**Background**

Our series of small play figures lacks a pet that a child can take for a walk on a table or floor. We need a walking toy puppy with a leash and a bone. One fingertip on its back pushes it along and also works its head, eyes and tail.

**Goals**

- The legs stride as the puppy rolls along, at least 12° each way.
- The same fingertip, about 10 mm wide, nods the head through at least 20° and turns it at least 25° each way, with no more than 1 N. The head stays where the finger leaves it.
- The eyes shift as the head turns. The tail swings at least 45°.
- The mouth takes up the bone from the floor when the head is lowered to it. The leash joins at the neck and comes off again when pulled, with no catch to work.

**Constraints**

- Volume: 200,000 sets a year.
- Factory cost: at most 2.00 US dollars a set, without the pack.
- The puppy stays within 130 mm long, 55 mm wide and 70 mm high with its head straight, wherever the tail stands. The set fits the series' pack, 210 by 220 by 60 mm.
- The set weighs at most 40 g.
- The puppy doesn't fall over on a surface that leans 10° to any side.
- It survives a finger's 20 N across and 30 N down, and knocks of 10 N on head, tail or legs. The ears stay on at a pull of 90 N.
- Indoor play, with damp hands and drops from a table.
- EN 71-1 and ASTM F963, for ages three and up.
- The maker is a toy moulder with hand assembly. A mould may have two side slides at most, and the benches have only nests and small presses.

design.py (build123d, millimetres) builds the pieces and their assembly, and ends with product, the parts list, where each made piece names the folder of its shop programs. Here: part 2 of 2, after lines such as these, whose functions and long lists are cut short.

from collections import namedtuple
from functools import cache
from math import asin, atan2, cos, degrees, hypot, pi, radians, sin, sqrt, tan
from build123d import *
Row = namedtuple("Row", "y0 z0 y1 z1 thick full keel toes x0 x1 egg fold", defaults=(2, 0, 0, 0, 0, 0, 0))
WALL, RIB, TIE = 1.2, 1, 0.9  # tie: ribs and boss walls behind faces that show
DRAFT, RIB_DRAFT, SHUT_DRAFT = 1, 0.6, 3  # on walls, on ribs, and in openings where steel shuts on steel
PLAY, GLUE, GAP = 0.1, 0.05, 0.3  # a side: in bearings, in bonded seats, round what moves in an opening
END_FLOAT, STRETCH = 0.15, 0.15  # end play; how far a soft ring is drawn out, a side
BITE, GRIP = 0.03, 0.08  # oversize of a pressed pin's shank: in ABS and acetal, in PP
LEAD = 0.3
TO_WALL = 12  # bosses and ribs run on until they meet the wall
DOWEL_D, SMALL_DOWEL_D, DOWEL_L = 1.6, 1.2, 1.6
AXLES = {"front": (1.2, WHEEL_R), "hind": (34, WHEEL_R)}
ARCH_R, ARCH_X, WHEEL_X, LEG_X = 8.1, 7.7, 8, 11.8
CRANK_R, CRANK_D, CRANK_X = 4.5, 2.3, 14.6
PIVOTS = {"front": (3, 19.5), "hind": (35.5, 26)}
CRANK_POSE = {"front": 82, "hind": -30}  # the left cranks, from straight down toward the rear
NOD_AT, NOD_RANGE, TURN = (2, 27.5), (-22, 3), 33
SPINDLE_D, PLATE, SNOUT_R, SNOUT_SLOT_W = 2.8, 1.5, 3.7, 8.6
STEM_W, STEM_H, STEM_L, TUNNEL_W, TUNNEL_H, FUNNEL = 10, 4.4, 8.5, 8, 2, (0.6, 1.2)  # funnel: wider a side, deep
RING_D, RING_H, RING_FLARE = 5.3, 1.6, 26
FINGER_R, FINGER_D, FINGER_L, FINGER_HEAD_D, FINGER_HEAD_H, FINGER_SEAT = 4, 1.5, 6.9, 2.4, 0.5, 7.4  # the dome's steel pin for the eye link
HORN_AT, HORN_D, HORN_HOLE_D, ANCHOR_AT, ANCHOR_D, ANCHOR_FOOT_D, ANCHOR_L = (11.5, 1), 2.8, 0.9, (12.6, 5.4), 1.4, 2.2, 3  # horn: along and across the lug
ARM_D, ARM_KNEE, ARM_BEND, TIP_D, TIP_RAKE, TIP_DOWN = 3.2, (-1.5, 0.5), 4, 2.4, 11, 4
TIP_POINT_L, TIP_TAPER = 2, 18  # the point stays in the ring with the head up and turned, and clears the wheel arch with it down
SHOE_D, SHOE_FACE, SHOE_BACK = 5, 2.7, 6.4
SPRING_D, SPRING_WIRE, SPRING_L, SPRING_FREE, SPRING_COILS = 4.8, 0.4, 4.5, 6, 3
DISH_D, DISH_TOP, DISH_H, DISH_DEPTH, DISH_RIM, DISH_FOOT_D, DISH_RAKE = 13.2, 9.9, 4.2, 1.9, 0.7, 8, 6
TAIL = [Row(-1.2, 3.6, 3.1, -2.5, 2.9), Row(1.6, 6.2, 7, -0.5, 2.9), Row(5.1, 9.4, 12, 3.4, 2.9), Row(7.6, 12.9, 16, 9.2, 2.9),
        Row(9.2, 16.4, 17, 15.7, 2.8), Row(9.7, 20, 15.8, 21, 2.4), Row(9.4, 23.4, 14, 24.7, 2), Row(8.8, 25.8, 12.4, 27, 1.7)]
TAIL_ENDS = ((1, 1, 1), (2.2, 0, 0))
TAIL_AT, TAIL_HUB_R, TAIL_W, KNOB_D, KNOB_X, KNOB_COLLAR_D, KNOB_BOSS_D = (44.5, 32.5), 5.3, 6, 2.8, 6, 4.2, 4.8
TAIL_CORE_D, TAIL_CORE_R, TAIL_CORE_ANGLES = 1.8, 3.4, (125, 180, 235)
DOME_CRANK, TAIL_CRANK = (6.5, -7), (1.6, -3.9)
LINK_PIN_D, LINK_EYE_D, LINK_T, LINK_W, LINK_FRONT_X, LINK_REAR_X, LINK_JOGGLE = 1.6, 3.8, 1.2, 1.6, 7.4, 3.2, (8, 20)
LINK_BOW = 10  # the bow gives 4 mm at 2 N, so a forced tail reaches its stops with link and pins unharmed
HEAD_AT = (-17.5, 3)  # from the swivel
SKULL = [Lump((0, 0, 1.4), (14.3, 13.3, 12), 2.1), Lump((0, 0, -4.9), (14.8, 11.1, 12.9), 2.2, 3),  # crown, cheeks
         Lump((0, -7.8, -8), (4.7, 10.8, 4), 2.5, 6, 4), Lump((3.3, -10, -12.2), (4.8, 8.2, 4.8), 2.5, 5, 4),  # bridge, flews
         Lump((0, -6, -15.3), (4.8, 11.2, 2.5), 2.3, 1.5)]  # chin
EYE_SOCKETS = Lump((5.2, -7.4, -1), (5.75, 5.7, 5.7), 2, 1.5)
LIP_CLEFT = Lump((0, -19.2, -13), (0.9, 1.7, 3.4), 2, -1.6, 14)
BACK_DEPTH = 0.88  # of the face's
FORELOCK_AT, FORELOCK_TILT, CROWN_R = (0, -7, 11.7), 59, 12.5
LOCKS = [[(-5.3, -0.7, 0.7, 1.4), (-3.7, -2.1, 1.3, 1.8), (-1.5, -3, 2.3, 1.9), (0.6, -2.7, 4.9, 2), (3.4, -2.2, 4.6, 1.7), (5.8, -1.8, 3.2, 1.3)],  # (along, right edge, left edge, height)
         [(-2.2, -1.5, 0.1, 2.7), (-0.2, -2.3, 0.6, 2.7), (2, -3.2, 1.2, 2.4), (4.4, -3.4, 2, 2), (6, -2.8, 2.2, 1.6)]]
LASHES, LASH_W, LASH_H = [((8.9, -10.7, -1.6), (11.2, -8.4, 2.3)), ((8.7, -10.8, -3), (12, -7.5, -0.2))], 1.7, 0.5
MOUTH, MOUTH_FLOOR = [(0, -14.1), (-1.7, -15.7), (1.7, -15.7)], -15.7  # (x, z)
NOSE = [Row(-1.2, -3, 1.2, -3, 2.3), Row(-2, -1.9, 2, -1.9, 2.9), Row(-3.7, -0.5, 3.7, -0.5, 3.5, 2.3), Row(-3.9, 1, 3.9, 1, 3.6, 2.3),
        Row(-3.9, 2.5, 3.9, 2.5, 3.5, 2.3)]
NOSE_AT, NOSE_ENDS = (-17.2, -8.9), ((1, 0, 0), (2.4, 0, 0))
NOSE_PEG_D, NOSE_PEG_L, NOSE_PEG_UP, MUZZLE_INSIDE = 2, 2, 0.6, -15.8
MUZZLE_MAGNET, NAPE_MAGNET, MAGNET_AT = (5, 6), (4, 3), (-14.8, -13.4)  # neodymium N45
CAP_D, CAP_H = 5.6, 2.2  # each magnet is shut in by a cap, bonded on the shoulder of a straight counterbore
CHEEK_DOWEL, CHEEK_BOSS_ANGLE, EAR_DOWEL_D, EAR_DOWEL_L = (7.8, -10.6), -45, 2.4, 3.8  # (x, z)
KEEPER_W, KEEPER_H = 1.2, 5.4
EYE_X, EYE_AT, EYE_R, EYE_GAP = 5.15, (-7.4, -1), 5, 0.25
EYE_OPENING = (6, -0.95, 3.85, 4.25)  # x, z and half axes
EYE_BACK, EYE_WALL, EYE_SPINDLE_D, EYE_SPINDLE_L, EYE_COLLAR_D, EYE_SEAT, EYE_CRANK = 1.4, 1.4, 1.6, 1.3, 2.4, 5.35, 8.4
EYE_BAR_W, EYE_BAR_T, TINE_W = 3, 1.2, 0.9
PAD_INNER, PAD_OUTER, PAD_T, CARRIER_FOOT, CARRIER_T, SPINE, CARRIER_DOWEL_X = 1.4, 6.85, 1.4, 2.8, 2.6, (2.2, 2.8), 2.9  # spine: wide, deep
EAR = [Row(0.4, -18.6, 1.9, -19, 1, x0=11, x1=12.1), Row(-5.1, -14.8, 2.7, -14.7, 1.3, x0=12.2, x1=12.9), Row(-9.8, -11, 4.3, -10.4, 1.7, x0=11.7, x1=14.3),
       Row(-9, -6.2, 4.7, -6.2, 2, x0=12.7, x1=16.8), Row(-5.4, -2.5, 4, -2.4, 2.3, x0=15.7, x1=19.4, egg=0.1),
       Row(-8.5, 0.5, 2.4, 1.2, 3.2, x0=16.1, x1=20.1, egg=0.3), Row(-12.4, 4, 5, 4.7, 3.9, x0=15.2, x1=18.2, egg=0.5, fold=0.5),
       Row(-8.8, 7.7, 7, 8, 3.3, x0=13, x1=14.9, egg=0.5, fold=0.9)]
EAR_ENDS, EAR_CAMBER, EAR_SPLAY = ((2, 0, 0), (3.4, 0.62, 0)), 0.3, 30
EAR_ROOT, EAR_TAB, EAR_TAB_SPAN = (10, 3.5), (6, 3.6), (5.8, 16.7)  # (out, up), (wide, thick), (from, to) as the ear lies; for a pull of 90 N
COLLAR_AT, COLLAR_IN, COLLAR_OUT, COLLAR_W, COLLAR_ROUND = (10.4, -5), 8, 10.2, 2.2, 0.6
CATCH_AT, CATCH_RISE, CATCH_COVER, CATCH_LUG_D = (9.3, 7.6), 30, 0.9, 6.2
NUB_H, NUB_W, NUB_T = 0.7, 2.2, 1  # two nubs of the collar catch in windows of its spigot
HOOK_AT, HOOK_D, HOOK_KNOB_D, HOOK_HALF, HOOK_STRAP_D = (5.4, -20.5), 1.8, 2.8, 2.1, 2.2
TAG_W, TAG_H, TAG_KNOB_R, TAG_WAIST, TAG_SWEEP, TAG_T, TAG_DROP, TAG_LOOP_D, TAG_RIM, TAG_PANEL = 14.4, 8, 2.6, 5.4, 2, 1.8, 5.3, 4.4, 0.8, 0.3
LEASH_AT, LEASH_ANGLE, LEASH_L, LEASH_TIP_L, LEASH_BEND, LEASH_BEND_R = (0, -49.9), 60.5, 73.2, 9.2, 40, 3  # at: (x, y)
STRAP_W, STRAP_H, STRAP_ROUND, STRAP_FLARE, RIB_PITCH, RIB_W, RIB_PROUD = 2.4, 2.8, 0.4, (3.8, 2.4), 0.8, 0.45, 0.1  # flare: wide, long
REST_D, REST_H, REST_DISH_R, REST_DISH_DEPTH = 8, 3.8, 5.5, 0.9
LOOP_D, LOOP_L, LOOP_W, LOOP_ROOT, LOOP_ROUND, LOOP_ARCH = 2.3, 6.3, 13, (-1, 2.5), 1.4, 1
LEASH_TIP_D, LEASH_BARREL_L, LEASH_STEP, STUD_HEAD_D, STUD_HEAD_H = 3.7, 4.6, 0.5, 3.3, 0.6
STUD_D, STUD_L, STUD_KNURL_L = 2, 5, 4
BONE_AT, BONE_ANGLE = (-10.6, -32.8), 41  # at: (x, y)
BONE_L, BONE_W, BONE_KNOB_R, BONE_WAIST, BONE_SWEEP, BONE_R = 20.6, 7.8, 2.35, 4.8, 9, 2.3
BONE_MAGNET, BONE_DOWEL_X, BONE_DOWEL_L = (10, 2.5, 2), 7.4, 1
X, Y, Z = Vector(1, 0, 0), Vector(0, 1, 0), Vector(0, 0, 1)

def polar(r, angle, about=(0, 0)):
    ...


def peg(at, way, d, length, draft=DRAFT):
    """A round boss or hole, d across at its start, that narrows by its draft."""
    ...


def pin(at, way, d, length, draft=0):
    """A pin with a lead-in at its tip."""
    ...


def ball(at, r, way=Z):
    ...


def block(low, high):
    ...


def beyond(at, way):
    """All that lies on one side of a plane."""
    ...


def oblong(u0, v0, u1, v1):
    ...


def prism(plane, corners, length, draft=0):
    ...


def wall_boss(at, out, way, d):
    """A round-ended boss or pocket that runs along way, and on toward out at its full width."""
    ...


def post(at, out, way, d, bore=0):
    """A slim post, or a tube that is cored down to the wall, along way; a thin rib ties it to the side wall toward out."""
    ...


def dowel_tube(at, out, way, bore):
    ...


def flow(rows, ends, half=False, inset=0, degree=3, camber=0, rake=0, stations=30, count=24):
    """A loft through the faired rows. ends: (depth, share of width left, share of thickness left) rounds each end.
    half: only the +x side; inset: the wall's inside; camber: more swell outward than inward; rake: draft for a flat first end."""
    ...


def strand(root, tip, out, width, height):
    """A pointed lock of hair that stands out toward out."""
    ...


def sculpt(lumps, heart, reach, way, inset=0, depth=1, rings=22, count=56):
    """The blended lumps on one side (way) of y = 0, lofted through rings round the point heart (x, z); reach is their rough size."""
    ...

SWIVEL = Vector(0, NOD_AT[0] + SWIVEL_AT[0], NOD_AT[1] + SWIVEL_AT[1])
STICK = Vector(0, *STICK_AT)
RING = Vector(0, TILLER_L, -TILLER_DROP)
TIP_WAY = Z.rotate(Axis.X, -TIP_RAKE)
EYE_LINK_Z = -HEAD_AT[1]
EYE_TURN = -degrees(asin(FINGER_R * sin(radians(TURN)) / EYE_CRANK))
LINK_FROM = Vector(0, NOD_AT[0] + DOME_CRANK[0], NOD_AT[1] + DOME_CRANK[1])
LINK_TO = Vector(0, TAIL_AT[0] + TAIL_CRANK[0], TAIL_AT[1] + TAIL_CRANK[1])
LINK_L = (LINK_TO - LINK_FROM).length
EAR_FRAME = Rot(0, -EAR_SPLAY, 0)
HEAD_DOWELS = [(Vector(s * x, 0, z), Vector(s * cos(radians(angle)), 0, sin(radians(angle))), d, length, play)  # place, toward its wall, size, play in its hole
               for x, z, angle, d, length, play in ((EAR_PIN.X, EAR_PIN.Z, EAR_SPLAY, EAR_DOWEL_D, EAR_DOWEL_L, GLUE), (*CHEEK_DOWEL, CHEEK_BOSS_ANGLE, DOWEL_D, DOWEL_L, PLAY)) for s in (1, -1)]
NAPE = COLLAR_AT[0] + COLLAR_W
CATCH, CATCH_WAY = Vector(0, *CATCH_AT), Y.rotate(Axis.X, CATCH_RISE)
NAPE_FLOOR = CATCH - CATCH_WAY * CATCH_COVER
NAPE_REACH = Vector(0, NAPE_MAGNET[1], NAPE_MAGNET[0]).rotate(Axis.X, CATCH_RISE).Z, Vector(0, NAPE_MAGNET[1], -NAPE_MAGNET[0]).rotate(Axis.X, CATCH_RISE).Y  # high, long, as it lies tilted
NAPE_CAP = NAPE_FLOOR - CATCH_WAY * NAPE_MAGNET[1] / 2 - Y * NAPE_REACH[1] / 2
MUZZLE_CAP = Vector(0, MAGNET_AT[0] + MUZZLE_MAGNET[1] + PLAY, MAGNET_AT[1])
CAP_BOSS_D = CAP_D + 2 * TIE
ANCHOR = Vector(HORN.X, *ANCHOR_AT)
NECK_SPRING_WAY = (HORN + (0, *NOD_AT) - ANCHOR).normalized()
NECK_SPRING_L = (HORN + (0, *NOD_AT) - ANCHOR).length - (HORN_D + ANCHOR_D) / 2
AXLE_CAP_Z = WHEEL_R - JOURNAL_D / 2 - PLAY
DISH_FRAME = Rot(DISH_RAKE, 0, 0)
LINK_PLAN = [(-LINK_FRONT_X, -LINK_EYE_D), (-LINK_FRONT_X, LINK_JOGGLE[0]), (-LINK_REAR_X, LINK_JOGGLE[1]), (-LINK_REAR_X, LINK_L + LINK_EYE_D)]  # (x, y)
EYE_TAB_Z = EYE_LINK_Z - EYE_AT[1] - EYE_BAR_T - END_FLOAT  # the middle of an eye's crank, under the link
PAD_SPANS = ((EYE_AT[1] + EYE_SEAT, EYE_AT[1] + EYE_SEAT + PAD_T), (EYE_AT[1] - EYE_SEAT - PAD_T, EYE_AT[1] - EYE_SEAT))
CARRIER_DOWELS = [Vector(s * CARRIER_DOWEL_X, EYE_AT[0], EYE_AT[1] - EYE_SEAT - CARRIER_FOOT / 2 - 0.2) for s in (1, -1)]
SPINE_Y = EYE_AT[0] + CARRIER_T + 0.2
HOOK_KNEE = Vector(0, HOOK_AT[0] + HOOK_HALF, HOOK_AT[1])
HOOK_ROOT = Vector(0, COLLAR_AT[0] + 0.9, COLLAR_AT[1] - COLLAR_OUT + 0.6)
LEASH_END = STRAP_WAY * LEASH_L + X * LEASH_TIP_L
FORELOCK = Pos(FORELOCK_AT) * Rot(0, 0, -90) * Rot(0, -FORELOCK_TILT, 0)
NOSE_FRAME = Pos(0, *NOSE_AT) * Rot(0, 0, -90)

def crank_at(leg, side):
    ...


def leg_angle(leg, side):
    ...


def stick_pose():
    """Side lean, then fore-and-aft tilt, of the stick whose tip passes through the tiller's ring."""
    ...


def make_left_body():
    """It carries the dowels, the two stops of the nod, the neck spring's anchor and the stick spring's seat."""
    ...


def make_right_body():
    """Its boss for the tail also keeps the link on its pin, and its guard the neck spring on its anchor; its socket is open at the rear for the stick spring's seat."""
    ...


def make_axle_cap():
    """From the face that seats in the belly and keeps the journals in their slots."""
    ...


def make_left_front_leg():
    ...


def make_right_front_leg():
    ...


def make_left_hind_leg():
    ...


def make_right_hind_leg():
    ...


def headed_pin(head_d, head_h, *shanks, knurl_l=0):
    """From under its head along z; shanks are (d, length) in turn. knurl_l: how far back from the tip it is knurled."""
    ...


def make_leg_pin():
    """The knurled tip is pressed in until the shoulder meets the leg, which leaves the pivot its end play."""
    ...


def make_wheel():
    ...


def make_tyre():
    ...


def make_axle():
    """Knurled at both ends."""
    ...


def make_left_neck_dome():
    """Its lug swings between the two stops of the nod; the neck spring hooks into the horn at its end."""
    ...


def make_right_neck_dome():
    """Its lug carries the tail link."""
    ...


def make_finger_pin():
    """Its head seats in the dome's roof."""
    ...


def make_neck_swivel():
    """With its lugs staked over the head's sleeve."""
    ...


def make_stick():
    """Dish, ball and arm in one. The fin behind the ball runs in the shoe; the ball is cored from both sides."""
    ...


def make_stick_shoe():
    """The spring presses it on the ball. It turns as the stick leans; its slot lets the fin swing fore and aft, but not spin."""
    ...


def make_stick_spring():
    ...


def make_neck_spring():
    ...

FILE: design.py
# Tail and its link
def make_tail():
    with BuildPart() as part:
        add(flow(TAIL, TAIL_ENDS, stations=20, count=16))
        with BuildSketch(Plane.YZ):
            Circle(TAIL_HUB_R)
            with Locations(*(polar(TAIL_CORE_R, angle) for angle in TAIL_CORE_ANGLES)):
                Circle(TAIL_CORE_D / 2, mode=Mode.SUBTRACT)
        extrude(amount=TAIL_W / 2, both=True)
        add([pin((0, 0, 0), way, KNOB_D, KNOB_X) for way in (X, -X)])
        add([peg((0, 0, 0), -X, KNOB_COLLAR_D, LINK_REAR_X + LINK_T + PLAY / 2, 0), pin((0, *TAIL_CRANK), -X, LINK_PIN_D, LINK_REAR_X + LINK_T + 0.4)])
    return part.part


def make_tail_link():
    """A springy bow, joggled inward between the dome's lug and the tail."""
    bow = Edge.make_three_point_arc((0, 0), (LINK_L / 2, -LINK_BOW), (LINK_L, 0))
    with BuildPart() as part:
        with BuildSketch(Plane.YZ):
            SlotArc(bow, LINK_W)
            with Locations((0, 0), (LINK_L, 0)):
                Circle(LINK_EYE_D / 2)
                Circle(LINK_PIN_D / 2 + PLAY, mode=Mode.SUBTRACT)
        extrude(amount=-TO_WALL)
        add(prism(Plane.XY.offset(LINK_EYE_D), LINK_PLAN + [(x - LINK_T, y) for x, y in LINK_PLAN[::-1]], -2 * LINK_BOW), mode=Mode.INTERSECT)
    return part.part


# Head
@cache
def face_form(inset=0):
    if inset:
        return sculpt([*SKULL, EYE_SOCKETS], (0, -8), (14, 20, 15), -1, inset, rings=20, count=48)
    return sculpt([*SKULL, EYE_SOCKETS, LIP_CLEFT], (0, -8), (14, 20, 15), -1, rings=28, count=72)


def eye_openings(more=0):
    x, z, wide, high = EYE_OPENING
    rim = lambda s, y, grow: Wire([Edge.make_ellipse(high + grow, wide + grow, Plane(origin=(s * x, y, z), x_dir=Z, z_dir=Y))])
    return [Solid.make_loft([rim(s, EYE_AT[0] - 1, more - 0.05), rim(s, EYE_AT[0] - 11, more + 0.5)], True) for s in (1, -1)]


def eye_seats(more=0):
    return [ball((s * EYE_X, *EYE_AT), EYE_R + EYE_GAP + more, X * s) & beyond((0, EYE_AT[0] - 0.2, 0), -Y) for s in (1, -1)]


def ear_slots(more=0):
    half, thick = EAR_TAB[0] / 2 + PLAY + more, EAR_TAB[1] / 2 + PLAY + more
    slot = block((EAR_TAB_SPAN[0] - 0.8, -thick, EAR_ROOT[1] - half), (EAR_TAB_SPAN[1] + 4, thick, EAR_ROOT[1] + half)).moved(EAR_FRAME)
    return [slot, slot.mirror(Plane.YZ)]


def forelock():
    sag = lambda y, z: -(y * y + z * z) / (2 * CROWN_R) - 0.25
    rows = lambda lock: [Row(right, z, left, z, high, x0=sag(right, z), x1=sag(left, z)) for z, right, left, high in lock]
    return [flow(rows(lock), ((1.8, 0, 0), (1.6, 0, 0)), stations=15, count=14).moved(FORELOCK) for lock in LOCKS]


@cache
def nose_form():
    with BuildPart() as part:
        add(flow(NOSE, NOSE_ENDS, True, stations=16, count=14))
        add(beyond((0, 0, 0), -X), mode=Mode.SUBTRACT)
    return part.part


def nose_seat():
    rim = nose_form().faces().filter_by(GeomType.PLANE).sort_by(SortBy.AREA)[-1].outer_wire()
    outline = Edge.make_spline([rim @ ((k + 0.5) / 20) * 1.03 for k in range(20)], periodic=True)
    return Solid.extrude(Face(Wire([outline])), X * TO_WALL).moved(NOSE_FRAME)


def eye_pads(length, draft):
    """The ribs above and below the eyes that end in the plane of their spindles."""
    return [prism(Plane.XZ.offset(-EYE_AT[0]), oblong(s * PAD_INNER, low, s * PAD_OUTER, high), length, draft) for low, high in PAD_SPANS for s in (1, -1)]


def spindle_seats():
    start, ends = EYE_R - 0.5, ((1, EYE_SEAT + PAD_T + PLAY), (-1, EYE_SEAT + CARRIER_FOOT + 0.6))
    return [peg((s * EYE_X, EYE_AT[0], EYE_AT[1] + way * start), Z * way, EYE_SPINDLE_D + 2 * PLAY, end - start, 0) for s in (1, -1) for way, end in ends]


def cap_seat(at, way):
    """A straight counterbore."""
    return peg(at, way, CAP_D + GLUE, CAP_H + PLAY, 0)


def make_face_shell():
    d, length = MUZZLE_MAGNET
    inside = [beyond((0, MUZZLE_INSIDE, 0), -Y), wall_boss(MUZZLE_CAP + Y * CAP_H, -Z, -Y, CAP_BOSS_D),
              *(dowel_tube(at, out, -Y, size + 2 * play) for at, out, size, _, play in HEAD_DOWELS)]
    bores = [peg(at, -Y, SMALL_DOWEL_D - BITE, 2.4, 0).fuse(peg(at - Y * 2.4, -Y, SMALL_DOWEL_D - BITE, TO_WALL)) for at in CARRIER_DOWELS]
    inside += [shape.cut(*bores) for shape in (*eye_pads(TO_WALL, -RIB_DRAFT), *(peg(at, -Y, SMALL_DOWEL_D + 2 * RIB, TO_WALL, -RIB_DRAFT) for at in CARRIER_DOWELS))]
    top = PAD_SPANS[0][1]  # webs tie the upper pads to the ears' tubes
    inside += [prism(Plane.XZ.offset(-EYE_AT[0]), oblong(s * EYE_X, top - GAP, s * (PAD_OUTER - PLAY), top + 0.7), TO_WALL, -RIB_DRAFT) for s in (1, -1)]
    with BuildPart() as part:
        add(face_form())
        add(forelock())
        add([strand((s * root[0], *root[1:]), (s * tip[0], *tip[1:]), (s, -0.8, 0), LASH_W, LASH_H) for root, tip in LASHES for s in (1, -1)])
        add(face_form(WALL).cut(*inside), mode=Mode.SUBTRACT)
        add(eye_seats(), mode=Mode.SUBTRACT)
        add(eye_openings(), mode=Mode.SUBTRACT)
        add([*ear_slots(), *spindle_seats(), nose_seat(), prism(Plane.XZ.offset(-MOUTH_FLOOR), MOUTH, 4, -5)], mode=Mode.SUBTRACT)
        add([peg((0, NOSE_AT[0] - 1, NOSE_AT[1] + NOSE_PEG_UP), Y, NOSE_PEG_D + 2 * GLUE, NOSE_PEG_L + 2, 0),
             peg((0, *MAGNET_AT), Y, d + 2 * GLUE, length + 1, -RIB_DRAFT), cap_seat(MUZZLE_CAP, Y)], mode=Mode.SUBTRACT)
    return part.part


def collar_windows(more=0):
    (y, z), half = COLLAR_AT, NUB_W / 2 + PLAY + more
    top = Plane.XZ.offset(-y - NUB_T - PLAY - more)
    return [prism(top, oblong(s * (COLLAR_IN - WALL - GAP), z - half, s * (COLLAR_IN + PLAY + more), z + half), NUB_T + 2 * WALL, -SHUT_DRAFT) for s in (1, -1)]


@cache
def back_form(inset=0):
    """The back of the skull, with the flat for the leash, and the shoulder and the spigot for the collar."""
    y, z = COLLAR_AT
    with BuildPart() as part:
        add(sculpt(SKULL, (0, -2), (14, 12, 15), 1, inset, BACK_DEPTH, 12, 64))
        add([beyond((0, y - inset, 0), Y), beyond(CATCH - CATCH_WAY * inset, CATCH_WAY)], mode=Mode.SUBTRACT)
        add(peg((0, y - inset, z), -Y, 2 * (COLLAR_OUT - COLLAR_ROUND - inset), 6.5, -DRAFT))
        if inset:
            add(peg((0, NAPE - inset, z), -Y, 2 * (COLLAR_IN - inset), 4, -DRAFT))
        else:
            add(pin((0, y - 1, z), Y, 2 * COLLAR_IN, COLLAR_W + 1))
    return part.part


def stem_socket(more=0):
    half, high, front = (STEM_W + GLUE) / 2 + more, (STEM_H + GLUE) / 2 + more, -HEAD_AT[0] - STEM_L - PLATE
    return prism(Plane.XZ.offset(-front), oblong(-half, EYE_LINK_Z - high, half, EYE_LINK_Z + high), front - NAPE - 1, -RIB_DRAFT)


def make_head_back():
    """Its keeper rib holds the eye link down on the eyes' cranks and backs the carrier; its upper dowels pass through the ears."""
    over = EYE_LINK_Z + EYE_BAR_T / 2 + 2 * PLAY
    keeper = prism(Plane.XZ.offset(-SPINE_Y - SPINE[1] - PLAY), oblong(-KEEPER_W / 2, over, KEEPER_W / 2, over + KEEPER_H), -2 * TO_WALL, -RIB_DRAFT)
    sleeve = stem_socket(RIB) & beyond((0, -HEAD_AT[0] - STEM_L, 0), Y)
    pocket = peg(NAPE_CAP - Y * GAP, Y, NAPE_REACH[0] + 2 * PLAY, NAPE_REACH[1] + GAP, RIB_DRAFT).cut(beyond(NAPE_FLOOR, CATCH_WAY))
    posts = [post(at, out, Y, d + 2 * PLAY) for at, out, d, *_ in HEAD_DOWELS]
    with BuildPart() as part:
        add(back_form())
        add(back_form(WALL).cut(*posts, keeper, sleeve, peg(NAPE_CAP - Y * CAP_H, Y, CAP_BOSS_D, TO_WALL, -DRAFT)), mode=Mode.SUBTRACT)
        add([*ear_slots(), *collar_windows(), stem_socket(), pocket, cap_seat(NAPE_CAP, -Y)], mode=Mode.SUBTRACT)
        add([pin(at + Y * EAR_TAB[1] * 0.6, -Y, d + GLUE, EAR_TAB[1] * 0.6 + length, RIB_DRAFT) for at, _, d, length, _ in HEAD_DOWELS])
        add(keeper & beyond((0, 1, 0), -Y))
    return part.part


def make_nose():
    with BuildPart() as part:
        add(nose_form())
        add(pin((0.5, 0, NOSE_PEG_UP), -X, NOSE_PEG_D, NOSE_PEG_L + 0.5))
    return part.part


def make_magnet_cap():
    with BuildPart() as part:
        with BuildSketch():
            Circle(CAP_D / 2)
        extrude(amount=CAP_H)
        chamfer(part.edges().filter_by(GeomType.CIRCLE), LEAD)
    return part.part


@cache
def make_left_ear():
    """x points out of the head; a dowel of the head's back passes through the tab."""
    (out, up), (wide, thick), (inner, outer) = EAR_ROOT, EAR_TAB, EAR_TAB_SPAN
    with BuildPart() as part:
        with BuildSketch(Plane.YZ.offset(outer)):
            with Locations((0, up)):
                Rectangle(thick, wide)
        extrude(amount=inner - outer, taper=RIB_DRAFT)
        add(beyond((outer - GAP, 0, up), X.rotate(Axis.Y, -EAR_SPLAY)), mode=Mode.SUBTRACT)
        add(flow(EAR, EAR_ENDS, degree=7, camber=EAR_CAMBER, stations=26))
        add(peg((out, -thick, up), Y, EAR_DOWEL_D + 2 * GLUE, 2 * thick, 0), mode=Mode.SUBTRACT)
    return part.part


def make_right_ear():
    return mirror(make_left_ear(), Plane.YZ)


# Eyes
def make_eye():
    """A hollow ball on two spindles, with a crank to the rear."""
    inside, r = EYE_R - EYE_WALL, LINK_EYE_D / 2
    side = [(y, EYE_BAR_T / 2 + (EYE_CRANK - y) * tan(radians(RIB_DRAFT))) for y in (-1, TO_WALL)]
    with BuildPart() as crank:
        with BuildSketch(Plane.XY.offset(EYE_TAB_Z)):
            Polygon((-r - 0.1, 0), (r + 0.1, 0), (r, EYE_CRANK), (-r, EYE_CRANK), align=None)
            with Locations((0, EYE_CRANK)):
                Circle(r)
                Circle(LINK_PIN_D / 2 + PLAY, mode=Mode.SUBTRACT)
        extrude(amount=EYE_BAR_T, both=True)
        wedge = [(y, EYE_TAB_Z + half) for y, half in side] + [(y, EYE_TAB_Z - half) for y, half in side[::-1]]
        add(prism(Plane.YZ.offset(-EYE_R), wedge, 2 * EYE_R), mode=Mode.INTERSECT)
    with BuildPart() as hollow:
        add([ball((0, 0, 0), inside, Y), peg((0, -GAP, 0), Y, 2 * inside, EYE_R, -DRAFT)])
        add(beyond((0, 0, EYE_TAB_Z + EYE_BAR_T / 2 + GAP), -Z), mode=Mode.SUBTRACT)
    with BuildPart() as part:
        add(ball((0, 0, 0), EYE_R, Y))
        add([beyond((0, EYE_BACK, 0), Y), hollow.part], mode=Mode.SUBTRACT)
        for way in (Z, -Z):
            add(peg(way * (EYE_SEAT - END_FLOAT), -way, EYE_COLLAR_D, RIB, 0))
            add(pin(way * (EYE_SEAT - RIB), way, EYE_SPINDLE_D, EYE_SPINDLE_L + RIB))
        add(crank.part)
    return part.part


def make_eye_link():
    """Its bar joins the eyes' cranks; its fork straddles the dome's steel pin."""
    finger, slot = -HEAD_AT[0] + FINGER_R - EYE_AT[0] - EYE_CRANK, FINGER_D + 2 * PLAY
    with BuildPart() as part:
        with BuildSketch(Plane.XY.offset(-EYE_BAR_T / 2)) as plan:
            SlotCenterToCenter(2 * EYE_X, EYE_BAR_W)
            Rectangle(slot + 2 * TINE_W, finger + 1, align=(Align.CENTER, Align.MIN))
            with Locations((0, finger + 0.5)):
                SlotCenterToCenter(2, slot, rotation=90, mode=Mode.SUBTRACT)
            chamfer(plan.vertices().group_by(Axis.Y)[-1], LEAD)
        extrude(amount=EYE_BAR_T)
        add([pin((s * EYE_X, 0, 0), -Z, LINK_PIN_D, EYE_BAR_T * 1.5 + 2 * LEAD) for s in (1, -1)])
    return part.part


def make_eye_carrier():
    """Shuts the spindles' seats. It is pressed on dry, and the head's keeper rib backs its spine."""
    y, (wide, deep), (low, high) = EYE_AT[0], SPINE, (PAD_SPANS[1][1] - CARRIER_FOOT - 0.2, PAD_SPANS[1][1])
    with BuildPart() as part:
        add(eye_pads(-CARRIER_T, 0))
        add([block((s * CARRIER_DOWEL_X - WALL, y, low), (s * CARRIER_DOWEL_X + WALL, y + CARRIER_T, high)) for s in (1, -1)])
        add([block((-CARRIER_DOWEL_X, y + 1, a), (CARRIER_DOWEL_X, SPINE_Y + deep, b)) for a, b in PAD_SPANS])
        add(block((-wide / 2, SPINE_Y, PAD_SPANS[1][0]), (wide / 2, SPINE_Y + deep, PAD_SPANS[0][1])))
        add(spindle_seats(), mode=Mode.SUBTRACT)
        add([pin(at + Y, -Y, SMALL_DOWEL_D, 2 * DOWEL_L) for at in CARRIER_DOWELS])
    return part.part


# Collar and tag
def make_collar():
    """Stretched on the head's spigot, where its nubs catch. The eye at the nape takes the leash's tip; the tag snaps over the stud at the throat."""
    (y, z), strap = COLLAR_AT, HOOK_ROOT - HOOK_KNEE
    with BuildPart() as part:
        with BuildSketch(Plane.XZ.offset(-y)):
            with Locations((0, z)):
                Circle(COLLAR_OUT)
        extrude(amount=-COLLAR_W)
        fillet(part.edges().group_by(Axis.Y)[-1], COLLAR_ROUND)
        with BuildSketch(Plane(origin=CATCH, x_dir=X, z_dir=CATCH_WAY)):
            with Locations((0, COLLAR_W / 2)):
                SlotCenterToCenter(COLLAR_W, CATCH_LUG_D, rotation=90)
        extrude(amount=COLLAR_W, both=True)
        add([beyond((0, NAPE, 0), Y), beyond((0, y, 0), -Y) & beyond(CATCH, -CATCH_WAY)], mode=Mode.SUBTRACT)
        add([peg(HOOK_KNEE, strap, HOOK_STRAP_D, strap.length, 0), peg(HOOK_KNEE, -Y, HOOK_D, 2 * HOOK_HALF, 0)])
        add([ball(HOOK_KNEE, HOOK_KNOB_D / 2), ball(HOOK_KNEE - Y * 2 * HOOK_HALF, HOOK_KNOB_D / 2, Y)])
        add(peg((0, y - COLLAR_W, z), Y, 2 * (COLLAR_IN - STRETCH), 3 * COLLAR_W, 0), mode=Mode.SUBTRACT)
        with Locations((0, y + NUB_T / 2, z)), GridLocations(2 * COLLAR_IN, 0, 2, 1):
            Box(2 * NUB_H, NUB_T, NUB_W)
        add(peg(CATCH, CATCH_WAY, LEASH_TIP_D + 4 * PLAY, COLLAR_W, 0), mode=Mode.SUBTRACT)
    return part.part


def bone_outline(length, width, knob, waist, sweep, inset=0):
    """Four knobs, two hollow flanks of radius sweep, and a notch at each end."""
    with BuildSketch() as outline:
        with GridLocations(length - 2 * knob, width - 2 * knob, 2, 2):
            Circle(knob - inset)
        Rectangle(length - 2 * knob, waist - 2 * inset)
        fillet(outline.vertices().filter_by(lambda v: abs(abs(v.Y) - waist / 2 + inset) < 0.01 and abs(v.X) < length / 2 - knob), sweep + inset)
        fillet(outline.vertices().filter_by(lambda v: abs(v.Y) < 0.01), 0.6 + inset)
    return outline.sketch


def make_tag():
    """From its loop; the sunk face, toward +z, takes the name sticker."""
    plate, panel = (bone_outline(TAG_W, TAG_H, TAG_KNOB_R, TAG_WAIST, TAG_SWEEP, inset).moved(Pos(0, -TAG_DROP)) for inset in (0, TAG_RIM))
    with BuildPart() as part:
        with BuildSketch(Plane.XY.offset(-TAG_T / 2)):
            add(plate)
            with Locations((0, -1)):
                SlotCenterToCenter(2, TAG_LOOP_D, rotation=90)
            Circle(HOOK_D / 2 + PLAY, mode=Mode.SUBTRACT)
        extrude(amount=TAG_T)
        with BuildSketch(Plane.XY.offset(TAG_T / 2)):
            add(panel)
        extrude(amount=-TAG_PANEL, mode=Mode.SUBTRACT)
    return part.part


# Leash and bone
def make_leash():
    """From the middle of its thumb rest; its tip points along x."""
    r, start, (u, v), (wide, flare) = REST_D / 2, REST_D / 2 - 0.7, LOOP_ROOT, STRAP_FLARE
    bend = LEASH_BEND_R * tan(radians(LEASH_BEND / 2)) + PLAY
    with BuildPart() as strap:
        for x, width in ((start, wide), (start + flare / 2, STRAP_W + LEAD), (start + flare, STRAP_W)):
            with BuildSketch(Plane.YZ.offset(x)):
                RectangleRounded(width, STRAP_H, STRAP_ROUND)
        loft()
        with BuildLine():
            FilletPolyline((start + flare, 0), (LEASH_L, 0), polar(bend, -LEASH_BEND, (LEASH_L, 0)), radius=LEASH_BEND_R)
        with BuildSketch(Plane.YZ.offset(start + flare)):
            RectangleRounded(STRAP_W, STRAP_H, STRAP_ROUND)
        sweep()
        with Locations((LEASH_L / 2 + flare, 0)), GridLocations(RIB_PITCH, 0, int((LEASH_L - REST_D) / RIB_PITCH), 1):
            Box(RIB_W, STRAP_W + 2 * RIB_PROUD, STRAP_H - 1)
    with BuildPart() as rest:
        with BuildSketch(Plane.XZ) as section:
            Rectangle(r, REST_H, align=(Align.MIN, Align.CENTER))
            fillet(section.vertices().group_by(Axis.X)[-1], STRAP_ROUND)
            with GridLocations(0, REST_H + 2 * (REST_DISH_R - REST_DISH_DEPTH), 1, 2):
                Circle(REST_DISH_R, mode=Mode.SUBTRACT)
        revolve()
    with BuildPart() as loop:
        with BuildLine() as path:
            Line((u, v), (-LOOP_L, LOOP_W / 2))
            ThreePointArc((-LOOP_L, LOOP_W / 2), (-LOOP_L - LOOP_ARCH, 0), (-LOOP_L, -LOOP_W / 2))
            Line((-LOOP_L, -LOOP_W / 2), (u, -v))
            fillet(path.vertices().group_by(Axis.X)[0], LOOP_ROUND)
        with BuildSketch(Plane(origin=(u, v), x_dir=Z, z_dir=(-LOOP_L - u, LOOP_W / 2 - v))):
            Circle(LOOP_D / 2)
        sweep()
        Cylinder(r - 0.5, REST_H, mode=Mode.SUBTRACT)
    with BuildPart() as part:
        tip = Plane.YZ.shift_origin((0, LEASH_END.Y, 0)).offset(LEASH_END.X)
        with BuildSketch(tip.offset(bend - LEASH_TIP_L)):
            RectangleRounded(STRAP_W, STRAP_H, STRAP_ROUND)
        with BuildSketch(tip.offset(-LEASH_BARREL_L)):
            Circle(LEASH_TIP_D / 2)
        loft()
        add([peg(LEASH_END - X * LEASH_STEP, -X, LEASH_TIP_D, LEASH_BARREL_L - LEASH_STEP, 0), peg(LEASH_END, -X, STUD_HEAD_D, LEASH_STEP, 0)])
        add([strap.part, rest.part, loop.part], rotation=(0, 0, LEASH_BEND))
        add(peg(LEASH_END, -X, STUD_D - GRIP, STUD_L + GAP, 0), mode=Mode.SUBTRACT)
    return part.part


def make_leash_stud():
    return headed_pin(STUD_HEAD_D, STUD_HEAD_H, (STUD_D, STUD_L), knurl_l=STUD_KNURL_L)


def make_bone_half():
    """Two of these are bonded face to face round the magnet."""
    outline = bone_outline(BONE_L, BONE_W, BONE_KNOB_R, BONE_WAIST, BONE_SWEEP)
    with BuildPart() as part:
        extrude(outline, BONE_R)
        fillet(part.edges().group_by(Axis.Z)[-1], BONE_R - 0.15)
        Box(*(size + 2 * PLAY for size in BONE_MAGNET), mode=Mode.SUBTRACT)
        add(peg((-BONE_DOWEL_X, 0, 0), Z, DOWEL_D + 2 * GLUE, BONE_DOWEL_L + 2 * PLAY, 0), mode=Mode.SUBTRACT)
        add(pin((BONE_DOWEL_X, 0, 0.5), -Z, DOWEL_D, BONE_DOWEL_L + 0.5))
    return part.part


# Bought
def make_disc_magnet(d, length):
    with BuildPart() as part:
        Cylinder(d / 2, length, align=(Align.CENTER, Align.CENTER, Align.MIN))
        chamfer(part.edges().filter_by(GeomType.CIRCLE), LEAD / 2)
    return part.part


def make_bone_magnet():
    with BuildPart() as part:
        Box(*BONE_MAGNET)
        chamfer(part.edges(), LEAD / 2)
    return part.part


if __name__ == "__main__":
    along = lambda at, way: Plane(origin=at, z_dir=way).location
    outward = lambda at, side: Plane(origin=at, x_dir=-Z * side, z_dir=X * side).location
    corners = [(leg, side) for leg in AXLES for side in (1, -1)]

    wheel_at = [Pos(0, *AXLES[leg]) * Rot(CRANK_POSE[leg], 0, 0) * outward((0, 0, 0), side) for leg, side in corners]
    leg_at = [Pos(side * LEG_X, *PIVOTS[leg]) * Rot(leg_angle(leg, side), 0, 0) for leg, side in corners]
    lean, tilt = stick_pose()
    shoe_at = Pos(STICK) * Rot(0, lean, 0)
    stick_at = shoe_at * Rot(tilt, 0, 0)
    swivel_at = Pos(SWIVEL) * Rot(0, 0, TURN)
    head_at = swivel_at * Pos(0, *HEAD_AT)
    eye_at = [head_at * Pos(side * EYE_X, *EYE_AT) * Rot(0, 0, EYE_TURN) for side in (1, -1)]
    eye_link_at = head_at * Pos(*polar(EYE_CRANK, 90 + EYE_TURN, (0, EYE_AT[0])), EYE_LINK_Z)
    tag_at = head_at * Pos(0, *HOOK_AT) * Rot(90, 0, 0)
    leash_rise = degrees((LEASH_TIP_D - REST_H) / 2 / (LEASH_L + 2))  # it lies on its rest and its tip
    leash_at = Pos(*LEASH_AT, REST_H / 2 + 0.01) * Rot(0, 0, LEASH_ANGLE) * Rot(0, -leash_rise, 0) * Rot(0, 0, -LEASH_BEND)
    bone_at = Pos(*BONE_AT, BONE_R) * Rot(0, 0, BONE_ANGLE)
    cap_at = [along(MUZZLE_CAP, Y), along(NAPE_CAP, -Y)]
    neck_spring_ends = [ANCHOR + NECK_SPRING_WAY * (ANCHOR_D / 2 + length) for length in (0, NECK_SPRING_L)]
    wheel, tyre, axle, leg_pin, cap, eye, bone_half = make_wheel(), make_tyre(), make_axle(), make_leg_pin(), make_magnet_cap(), make_eye(), make_bone_half()
    axle_cap = make_axle_cap()

    assembly = Compound(children=[
        make_left_body(),  # Left body-1
        make_right_body(),  # Right body-1
        *[along((0, *at), X) * axle for at in AXLES.values()],  # Axle
        *[Pos(0, y, AXLE_CAP_Z) * axle_cap for y, _ in AXLES.values()],  # Axle cap
        *[at * wheel for at in wheel_at],  # Wheel
        *[at * Pos(0, 0, WHEEL_X) * tyre for at in wheel_at],  # Tyre
        leg_at[0] * make_left_front_leg(),  # Left front leg-1
        leg_at[1] * make_right_front_leg(),  # Right front leg-1
        leg_at[2] * make_left_hind_leg(),  # Left hind leg-1
        leg_at[3] * make_right_hind_leg(),  # Right hind leg-1
        *[outward((side * (LEG_X - PLAY), *PIVOTS[leg]), side) * leg_pin for leg, side in corners],  # Leg pin
        shoe_at * make_stick_shoe(),  # Stick shoe-1
        stick_at * make_stick(),  # Stick-1
        along(STICK + Y * SHOE_BACK, Y) * make_stick_spring(),  # Stick spring-1
        Pos(0, *NOD_AT) * make_left_neck_dome(),  # Left neck dome-1
        Pos(0, *NOD_AT) * make_right_neck_dome(),  # Right neck dome-1
        along((0, SWIVEL.Y + FINGER_R, NOD_AT[1] + FINGER_SEAT), -Z) * make_finger_pin(),  # Finger pin-1
        along(neck_spring_ends[0], NECK_SPRING_WAY) * make_neck_spring(),  # Neck spring-1
        swivel_at * make_neck_swivel(),  # Neck swivel-1
        Pos(0, *TAIL_AT) * make_tail(),  # Tail-1
        Pos(LINK_FROM) * Rot(Y.get_angle(LINK_TO - LINK_FROM), 0, 0) * make_tail_link(),  # Tail link-1
        head_at * make_face_shell(),  # Face shell-1
        head_at * make_head_back(),  # Head back-1
        head_at * NOSE_FRAME * make_nose(),  # Nose-1
        head_at * along((0, *MAGNET_AT), Y) * make_disc_magnet(*MUZZLE_MAGNET),  # Muzzle magnet-1
        head_at * along(NAPE_FLOOR, -CATCH_WAY) * make_disc_magnet(*NAPE_MAGNET),  # Nape magnet-1
        *[head_at * at * cap for at in cap_at],  # Magnet cap
        head_at * EAR_FRAME * make_left_ear(),  # Left ear-1
        head_at * EAR_FRAME.inverse() * make_right_ear(),  # Right ear-1
        *[at * eye for at in eye_at],  # Eye
        eye_link_at * make_eye_link(),  # Eye link-1
        head_at * make_eye_carrier(),  # Eye carrier-1
        head_at * make_collar(),  # Collar-1
        tag_at * make_tag(),  # Tag-1
        leash_at * make_leash(),  # Leash-1
        leash_at * along(LEASH_END, -X) * make_leash_stud(),  # Leash stud-1
        *[bone_at * Rot(0, angle, 0) * bone_half for angle in (0, 180)],  # Bone half
        bone_at * Pos(0, 0, -PLAY) * make_bone_magnet(),  # Bone magnet-1
    ])

    xyz = lambda v: [round(c, 4) for c in Vector(v)]
    way = lambda at, v: xyz((at * Pos(v)).position - at.position)
    forward, backward = way(head_at, -Y), way(head_at, Y)
    moulded = lambda name, material, colour: {"folder": name.lower().replace(" ", "_"), "material": material, "finish": colour + " plastic"}
    plated = lambda name, material: {"folder": name.lower().replace(" ", "_"), "material": material, "finish": "zinc steel"}
    WHITE, BROWN, PINK, BLACK, NATURAL = "#f2f2f0", "#6e4a44", "#e8388a", "#16161a", "#e9e7df"
    MOULDINGS = [("ABS", WHITE, ["Left body", "Right body", "Left front leg", "Right front leg", "Left hind leg", "Right hind leg", "Left neck dome", "Right neck dome",
                                 "Axle cap", "Eye", "Eye carrier", "Magnet cap", "Bone half"]),
                 ("ABS", BROWN, ["Face shell", "Head back"]), ("ABS", BLACK, ["Nose"]), ("acetal (POM)", NATURAL, ["Wheel", "Neck swivel", "Tail link", "Eye link"]), ("PA6", NATURAL, ["Stick shoe"]),
                 ("acetal (POM)", BROWN, ["Stick"]), ("PVC", BROWN, ["Tail"]), ("TPE", BROWN, ["Left ear", "Right ear"]), ("TPE", PINK, ["Collar", "Tag"]), ("TPE", BLACK, ["Tyre"]), ("PP", PINK, ["Leash"])]
    pieces = {name: moulded(name, material, colour) for material, colour, names in MOULDINGS for name in names}
    pieces["Neck swivel"]["set"] = True
    legs = [f"{'Left' if side > 0 else 'Right'} {leg} leg" for leg, side in corners]
    ring = (swivel_at * Pos(RING)).position
    finger = SWIVEL + Y * FINGER_R
    hinge = lambda name, on, moves, at, axis, **more: {"name": name, "type": "hinge", "on": on, "moves": moves, "at": xyz(at), "axis": xyz(axis), **more}
    put = lambda copies, source, travel: {"put": copies, "from": xyz(source), "travel": travel}

    def flank(name, side):
        """A body half with its legs; each leg lies in a nest of its own shape while its pin is pressed."""
        mine = [k for k, corner in enumerate(corners) if corner[1] == side]
        return [{"put": [name]}, put([f"{legs[k]}-1" for k in mine], X * side, 15), put([f"Leg pin-{k + 1}" for k in mine], X * -side, 25)]

    product = {
        "name": "Walking toy puppy with leash and bone",
        "yearly": 200000,
        "pieces": {**pieces,
                   **{name: plated(name, "cold-heading steel C10C") for name in ("Axle", "Leg pin", "Finger pin", "Leash stud")},
                   **{name: {"folder": name.lower().replace(" ", "_"), "material": "spring steel", "finish": "steel"} for name in ("Stick spring", "Neck spring")},
                   "Muzzle magnet": {"bought": "MAGNET {}x{}".format(*MUZZLE_MAGNET)}, "Nape magnet": {"bought": "MAGNET {}x{}".format(*NAPE_MAGNET)},
                   "Bone magnet": {"bought": "ferrite block magnet {} x {} x {}, Y30, magnetised through its thickness".format(*BONE_MAGNET),
                                   "material": "ferrite", "finish": "dark grey paint", "grams": 0.24}},
        "bodies": {"torso": ["Left body-1", "Right body-1"],
                   **{f"{leg} axle": [f"Axle-{k + 1}", *(f"{name}-{2 * k + n}" for name in ("Wheel", "Tyre") for n in (1, 2))] for k, leg in enumerate(AXLES)},
                   **{name.lower(): [f"{name}-1", f"Leg pin-{k + 1}"] for k, name in enumerate(legs)},
                   "stick shoe": ["Stick shoe-1"], "stick": ["Stick-1"],
                   "neck": ["Left neck dome-1", "Right neck dome-1", "Finger pin-1"],
                   "head": ["Neck swivel-1", "Head back-1", "Face shell-1", "Nose-1", "Muzzle magnet-1", "Magnet cap-1", "Left ear-1", "Right ear-1", "Eye carrier-1",
                            "Nape magnet-1", "Magnet cap-2", "Collar-1", "Tag-1"],
                   "left eye": ["Eye-1"], "right eye": ["Eye-2"], "eye link": ["Eye link-1"], "tail link": ["Tail link-1"], "tail": ["Tail-1"]},
        # Glue is solvent between ABS pieces, cyanoacrylate on steel and magnets. Body and head are shut dry, tried, and then bonded for good.
        "joins": [*([f"Wheel-{k + 1}", f"Axle-{k // 2 + 1}", "press"] for k in range(4)), *([f"Tyre-{k + 1}", f"Wheel-{k + 1}", "press"] for k in range(4)),
                  *([f"Leg pin-{k + 1}", f"{name}-1", "press"] for k, name in enumerate(legs)),
                  *([name, "Left body-1", "glue"] for name in ("Right body-1", "Axle cap-1", "Axle cap-2")), *([f"Axle cap-{k}", "Right body-1", "glue"] for k in (1, 2)),
                  *([name, "Left neck dome-1", "glue"] for name in ("Right neck dome-1", "Finger pin-1")),
                  ["Neck swivel-1", "Head back-1", "stake"], *([name, "Head back-1", "glue"] for name in ("Nape magnet-1", "Magnet cap-2")),
                  *([name, "Face shell-1", "glue"] for name in ("Head back-1", "Nose-1", "Muzzle magnet-1", "Magnet cap-1")), ["Eye carrier-1", "Face shell-1", "press"],
                  ["Collar-1", "Head back-1", "snap"], ["Tag-1", "Collar-1", "snap"], ["Leash stud-1", "Leash-1", "press"],
                  *([name, "Bone half-2", "glue"] for name in ("Bone magnet-1", "Bone half-1"))],
        "joints": [*(hinge(f"{leg} wheels", "torso", f"{leg} axle", (0, *at), X) for leg, at in AXLES.items()),
                   *(hinge(name.lower()[:-4] + " swing", "torso", name.lower(), at.position, X) for name, at in zip(legs, leg_at)),
                   hinge("nod", "torso", "neck", (0, *NOD_AT), X, range=list(NOD_RANGE), after={"turn": 0}, holds_by=["Stick shoe-1", "Stick-1"]),
                   hinge("turn", "neck", "head", SWIVEL, Z, range=[-2 * TURN, 0], after={"nod": 0}, holds_by=["Stick shoe-1", "Stick-1"]),
                   hinge("stick sideways", "torso", "stick shoe", STICK + Y * (SHOE_BACK - 1), Y),
                   hinge("stick fore and aft", "stick shoe", "stick", STICK, way(stick_at, X)),
                   *(hinge(f"{name} gaze", "head", f"{name} eye", at.position, Z) for name, at in zip(("left", "right"), eye_at)),
                   hinge("eye link", "left eye", "eye link", (eye_link_at * Pos(EYE_X, 0, 0)).position, Z),
                   hinge("tail link", "neck", "tail link", LINK_FROM - X * (LINK_FRONT_X + LINK_T / 2), X),
                   hinge("wag", "torso", "tail", (0, *TAIL_AT), X)],
        "stops": [*({"joint": "nod", "at": end, "between": ["Left neck dome-1", "Left body-1"]} for end in NOD_RANGE),
                  {"joint": "turn", "at": 0, "between": ["Neck swivel-1", "Left neck dome-1"]}, {"joint": "turn", "at": -2 * TURN, "between": ["Neck swivel-1", "Right neck dome-1"]}],
        "loops": [*({"between": [name.lower(), f"{leg} axle"], "type": "slot", "at": xyz((side * (CRANK_X - 1), *crank_at(leg, side))), "axis": xyz(X),
                     "along": xyz(Vector(0, *crank_at(leg, side)).sub((0, *PIVOTS[leg])).normalized())} for name, (leg, side) in zip(legs, corners)),
                  {"between": ["stick", "head"], "type": "slot", "at": xyz(ring), "axis": way(stick_at, X), "along": way(stick_at, TIP_WAY)},  # a pin in a flared ring
                  {"between": ["eye link", "right eye"], "at": xyz((eye_link_at * Pos(-EYE_X, 0, 0)).position), "axis": xyz(Z)},
                  {"between": ["eye link", "neck"], "type": "slot", "at": xyz(finger), "axis": xyz(Z), "along": backward},
                  {"between": ["tail link", "tail"], "at": xyz(LINK_TO - X * (LINK_REAR_X + LINK_T / 2)), "axis": xyz(X)}],
        "rolls": {"along": xyz(-Y), "wheels": [["front wheels", "Tyre-1"], ["hind wheels", "Tyre-3"]]},
        "beside": ["Leash-1", "Leash stud-1", "Bone half-1", "Bone half-2", "Bone magnet-1"],
        "springs": [{"copy": "Stick spring-1", "from": ["torso", xyz(STICK + Y * (SHOE_BACK + SPRING_L))], "to": ["stick shoe", xyz(STICK + Y * SHOE_BACK)]},
                    {"copy": "Neck spring-1", "from": ["torso", xyz(neck_spring_ends[0])], "to": ["neck", xyz(neck_spring_ends[1])]}],
        "tools": [{"on": "Face shell-1", "at": xyz((head_at * Pos(0, MAGNET_AT[0] - 2, MAGNET_AT[1])).position), "payload_kg": 0.001}],
        "order": [*({"group": f"wheel {k + 1}", "steps": [{"put": [f"Wheel-{k + 1}"]}, put([f"Tyre-{k + 1}"], X * -side, 8)]} for k, (leg, side) in enumerate(corners)),
                  # Both wheels are pressed home on the axle at once, between two dies whose holes for the cranks stand half a turn apart
                  *({"group": f"{leg} wheel set", "steps": [{"put": [f"Axle-{k + 1}"]}, put([f"@wheel {2 * k + 1}"], X, 8), put([f"@wheel {2 * k + 2}"], -X, 8)]} for k, leg in enumerate(AXLES)),
                  {"group": "right flank", "steps": flank("Right body-1", -1)},
                  {"group": "face", "steps": [{"put": ["Face shell-1"]}, put(["Nose-1"], forward, 6), put(["Muzzle magnet-1"], backward, 20), put(["Magnet cap-1"], backward, 20),
                                              put(["Eye-1", "Eye-2"], backward, 20), put(["Eye carrier-1"], backward, 22),
                                              {"put": ["Eye link-1"], "path": [xyz(Z * 2.2), xyz(Vector(backward) * 15)]}]},
                  # The head is shut with its axis upright and the eyes held straight, so that the eye link's fork stands in line with the swivel's funnel
                  {"group": "head", "steps": [{"put": ["Head back-1"]}, put(["Nape magnet-1"], forward, 15), put(["Magnet cap-2"], forward, 15), put(["Collar-1"], backward, 12),
                                              put(["Neck swivel-1"], backward, 12), put(["Left ear-1", "Right ear-1"], forward, 15), put(["@face"], forward, 30), put(["Tag-1"], forward, 4)]},
                  # The finger pin goes in last, with the fork in view through the dome's open back
                  {"group": "neck", "steps": [{"put": ["Left neck dome-1"]}, {"put": ["@head"], "path": [[-1.5, 0, 0], [-35, -23, 0]]},
                                              put(["Right neck dome-1"], -X, 20), put(["Finger pin-1"], Z, 10),
                                              {"put": ["Stick-1"], "path": [way(stick_at, TIP_WAY * (TIP_DOWN + TIP_POINT_L + RING_H / 2)), xyz(Y * 25)]}]},
                  {"group": "bone", "steps": [{"put": ["Bone half-2"]}, put(["Bone magnet-1"], Z, 5), put(["Bone half-1"], Z, 5)]},
                  {"group": "leash", "steps": [{"put": ["Leash-1"]}, put(["Leash stud-1"], way(leash_at, X), 8)]},
                  # One gripper holds the head and the other the dish, until nod pin and ball are seated
                  *flank("Left body-1", 1), {"put": ["@neck"], "path": [[-2, 0, 0], [-4, -1.8, 1.8], [-40, 0, 0]]}, {"put": ["Neck spring-1"], "path": [[-5, 0, 0], [-3, 4.5, 2], [-15, 0, 0]]},
                  {"put": ["Stick shoe-1"], "path": [xyz(Y * 2.5), xyz(-X * 10)]}, put(["Stick spring-1"], -X, 10),
                  put(["Tail-1"], -X, 15), put(["Tail link-1"], -X, 10), put(["@right flank"], -X, 25),
                  # With the cranks upright and the legs hanging straight, each crank slides up its leg's channel from the sole
                  put(["@front wheel set"], -Z, 16), {"put": ["@hind wheel set"], "path": [[0, 0.1, -4.5], [0, 0.8, -12]]},
                  put(["Axle cap-1", "Axle cap-2"], -Z, 5), put(["@bone"], Z, 3), put(["@leash"], Z, 3)],
        "show": [{"move": {"roll": -60, "turn": -TURN, "nod": NOD_RANGE[0]}, "seconds": 1.6}, {"move": {"turn": -2 * TURN, "nod": -8}, "seconds": 0.9},
                 {"move": {"turn": -10, "nod": NOD_RANGE[0]}, "seconds": 1}, {"move": {"roll": 0, "turn": -TURN, "nod": -6}, "seconds": 1.6},
                 {"move": {"turn": 0, "nod": NOD_RANGE[1]}, "seconds": 0.9}],
        "carries": [{"on": ["Stick-1"], "newtons": 30}],  # a child's finger, pressed hard into the dish
        "spec": {"grams": 33,
                 "loads": [{"on": "Stick-1", "newtons": 20, "way": xyz(-Y), "at": xyz((stick_at * DISH_FRAME * Pos(0, 0, DISH_TOP - DISH_DEPTH)).position)},
                           *({"on": "Face shell-1", "newtons": 10, "way": knock, "at": xyz((head_at * NOSE_FRAME).position)} for knock in (xyz(Z), way(head_at, X))),
                           {"on": "Tail-1", "newtons": 10, "way": xyz(X)}, {"on": "Left hind leg-1", "newtons": 10, "way": xyz(X)}]},  # a hard finger; knocks
    }
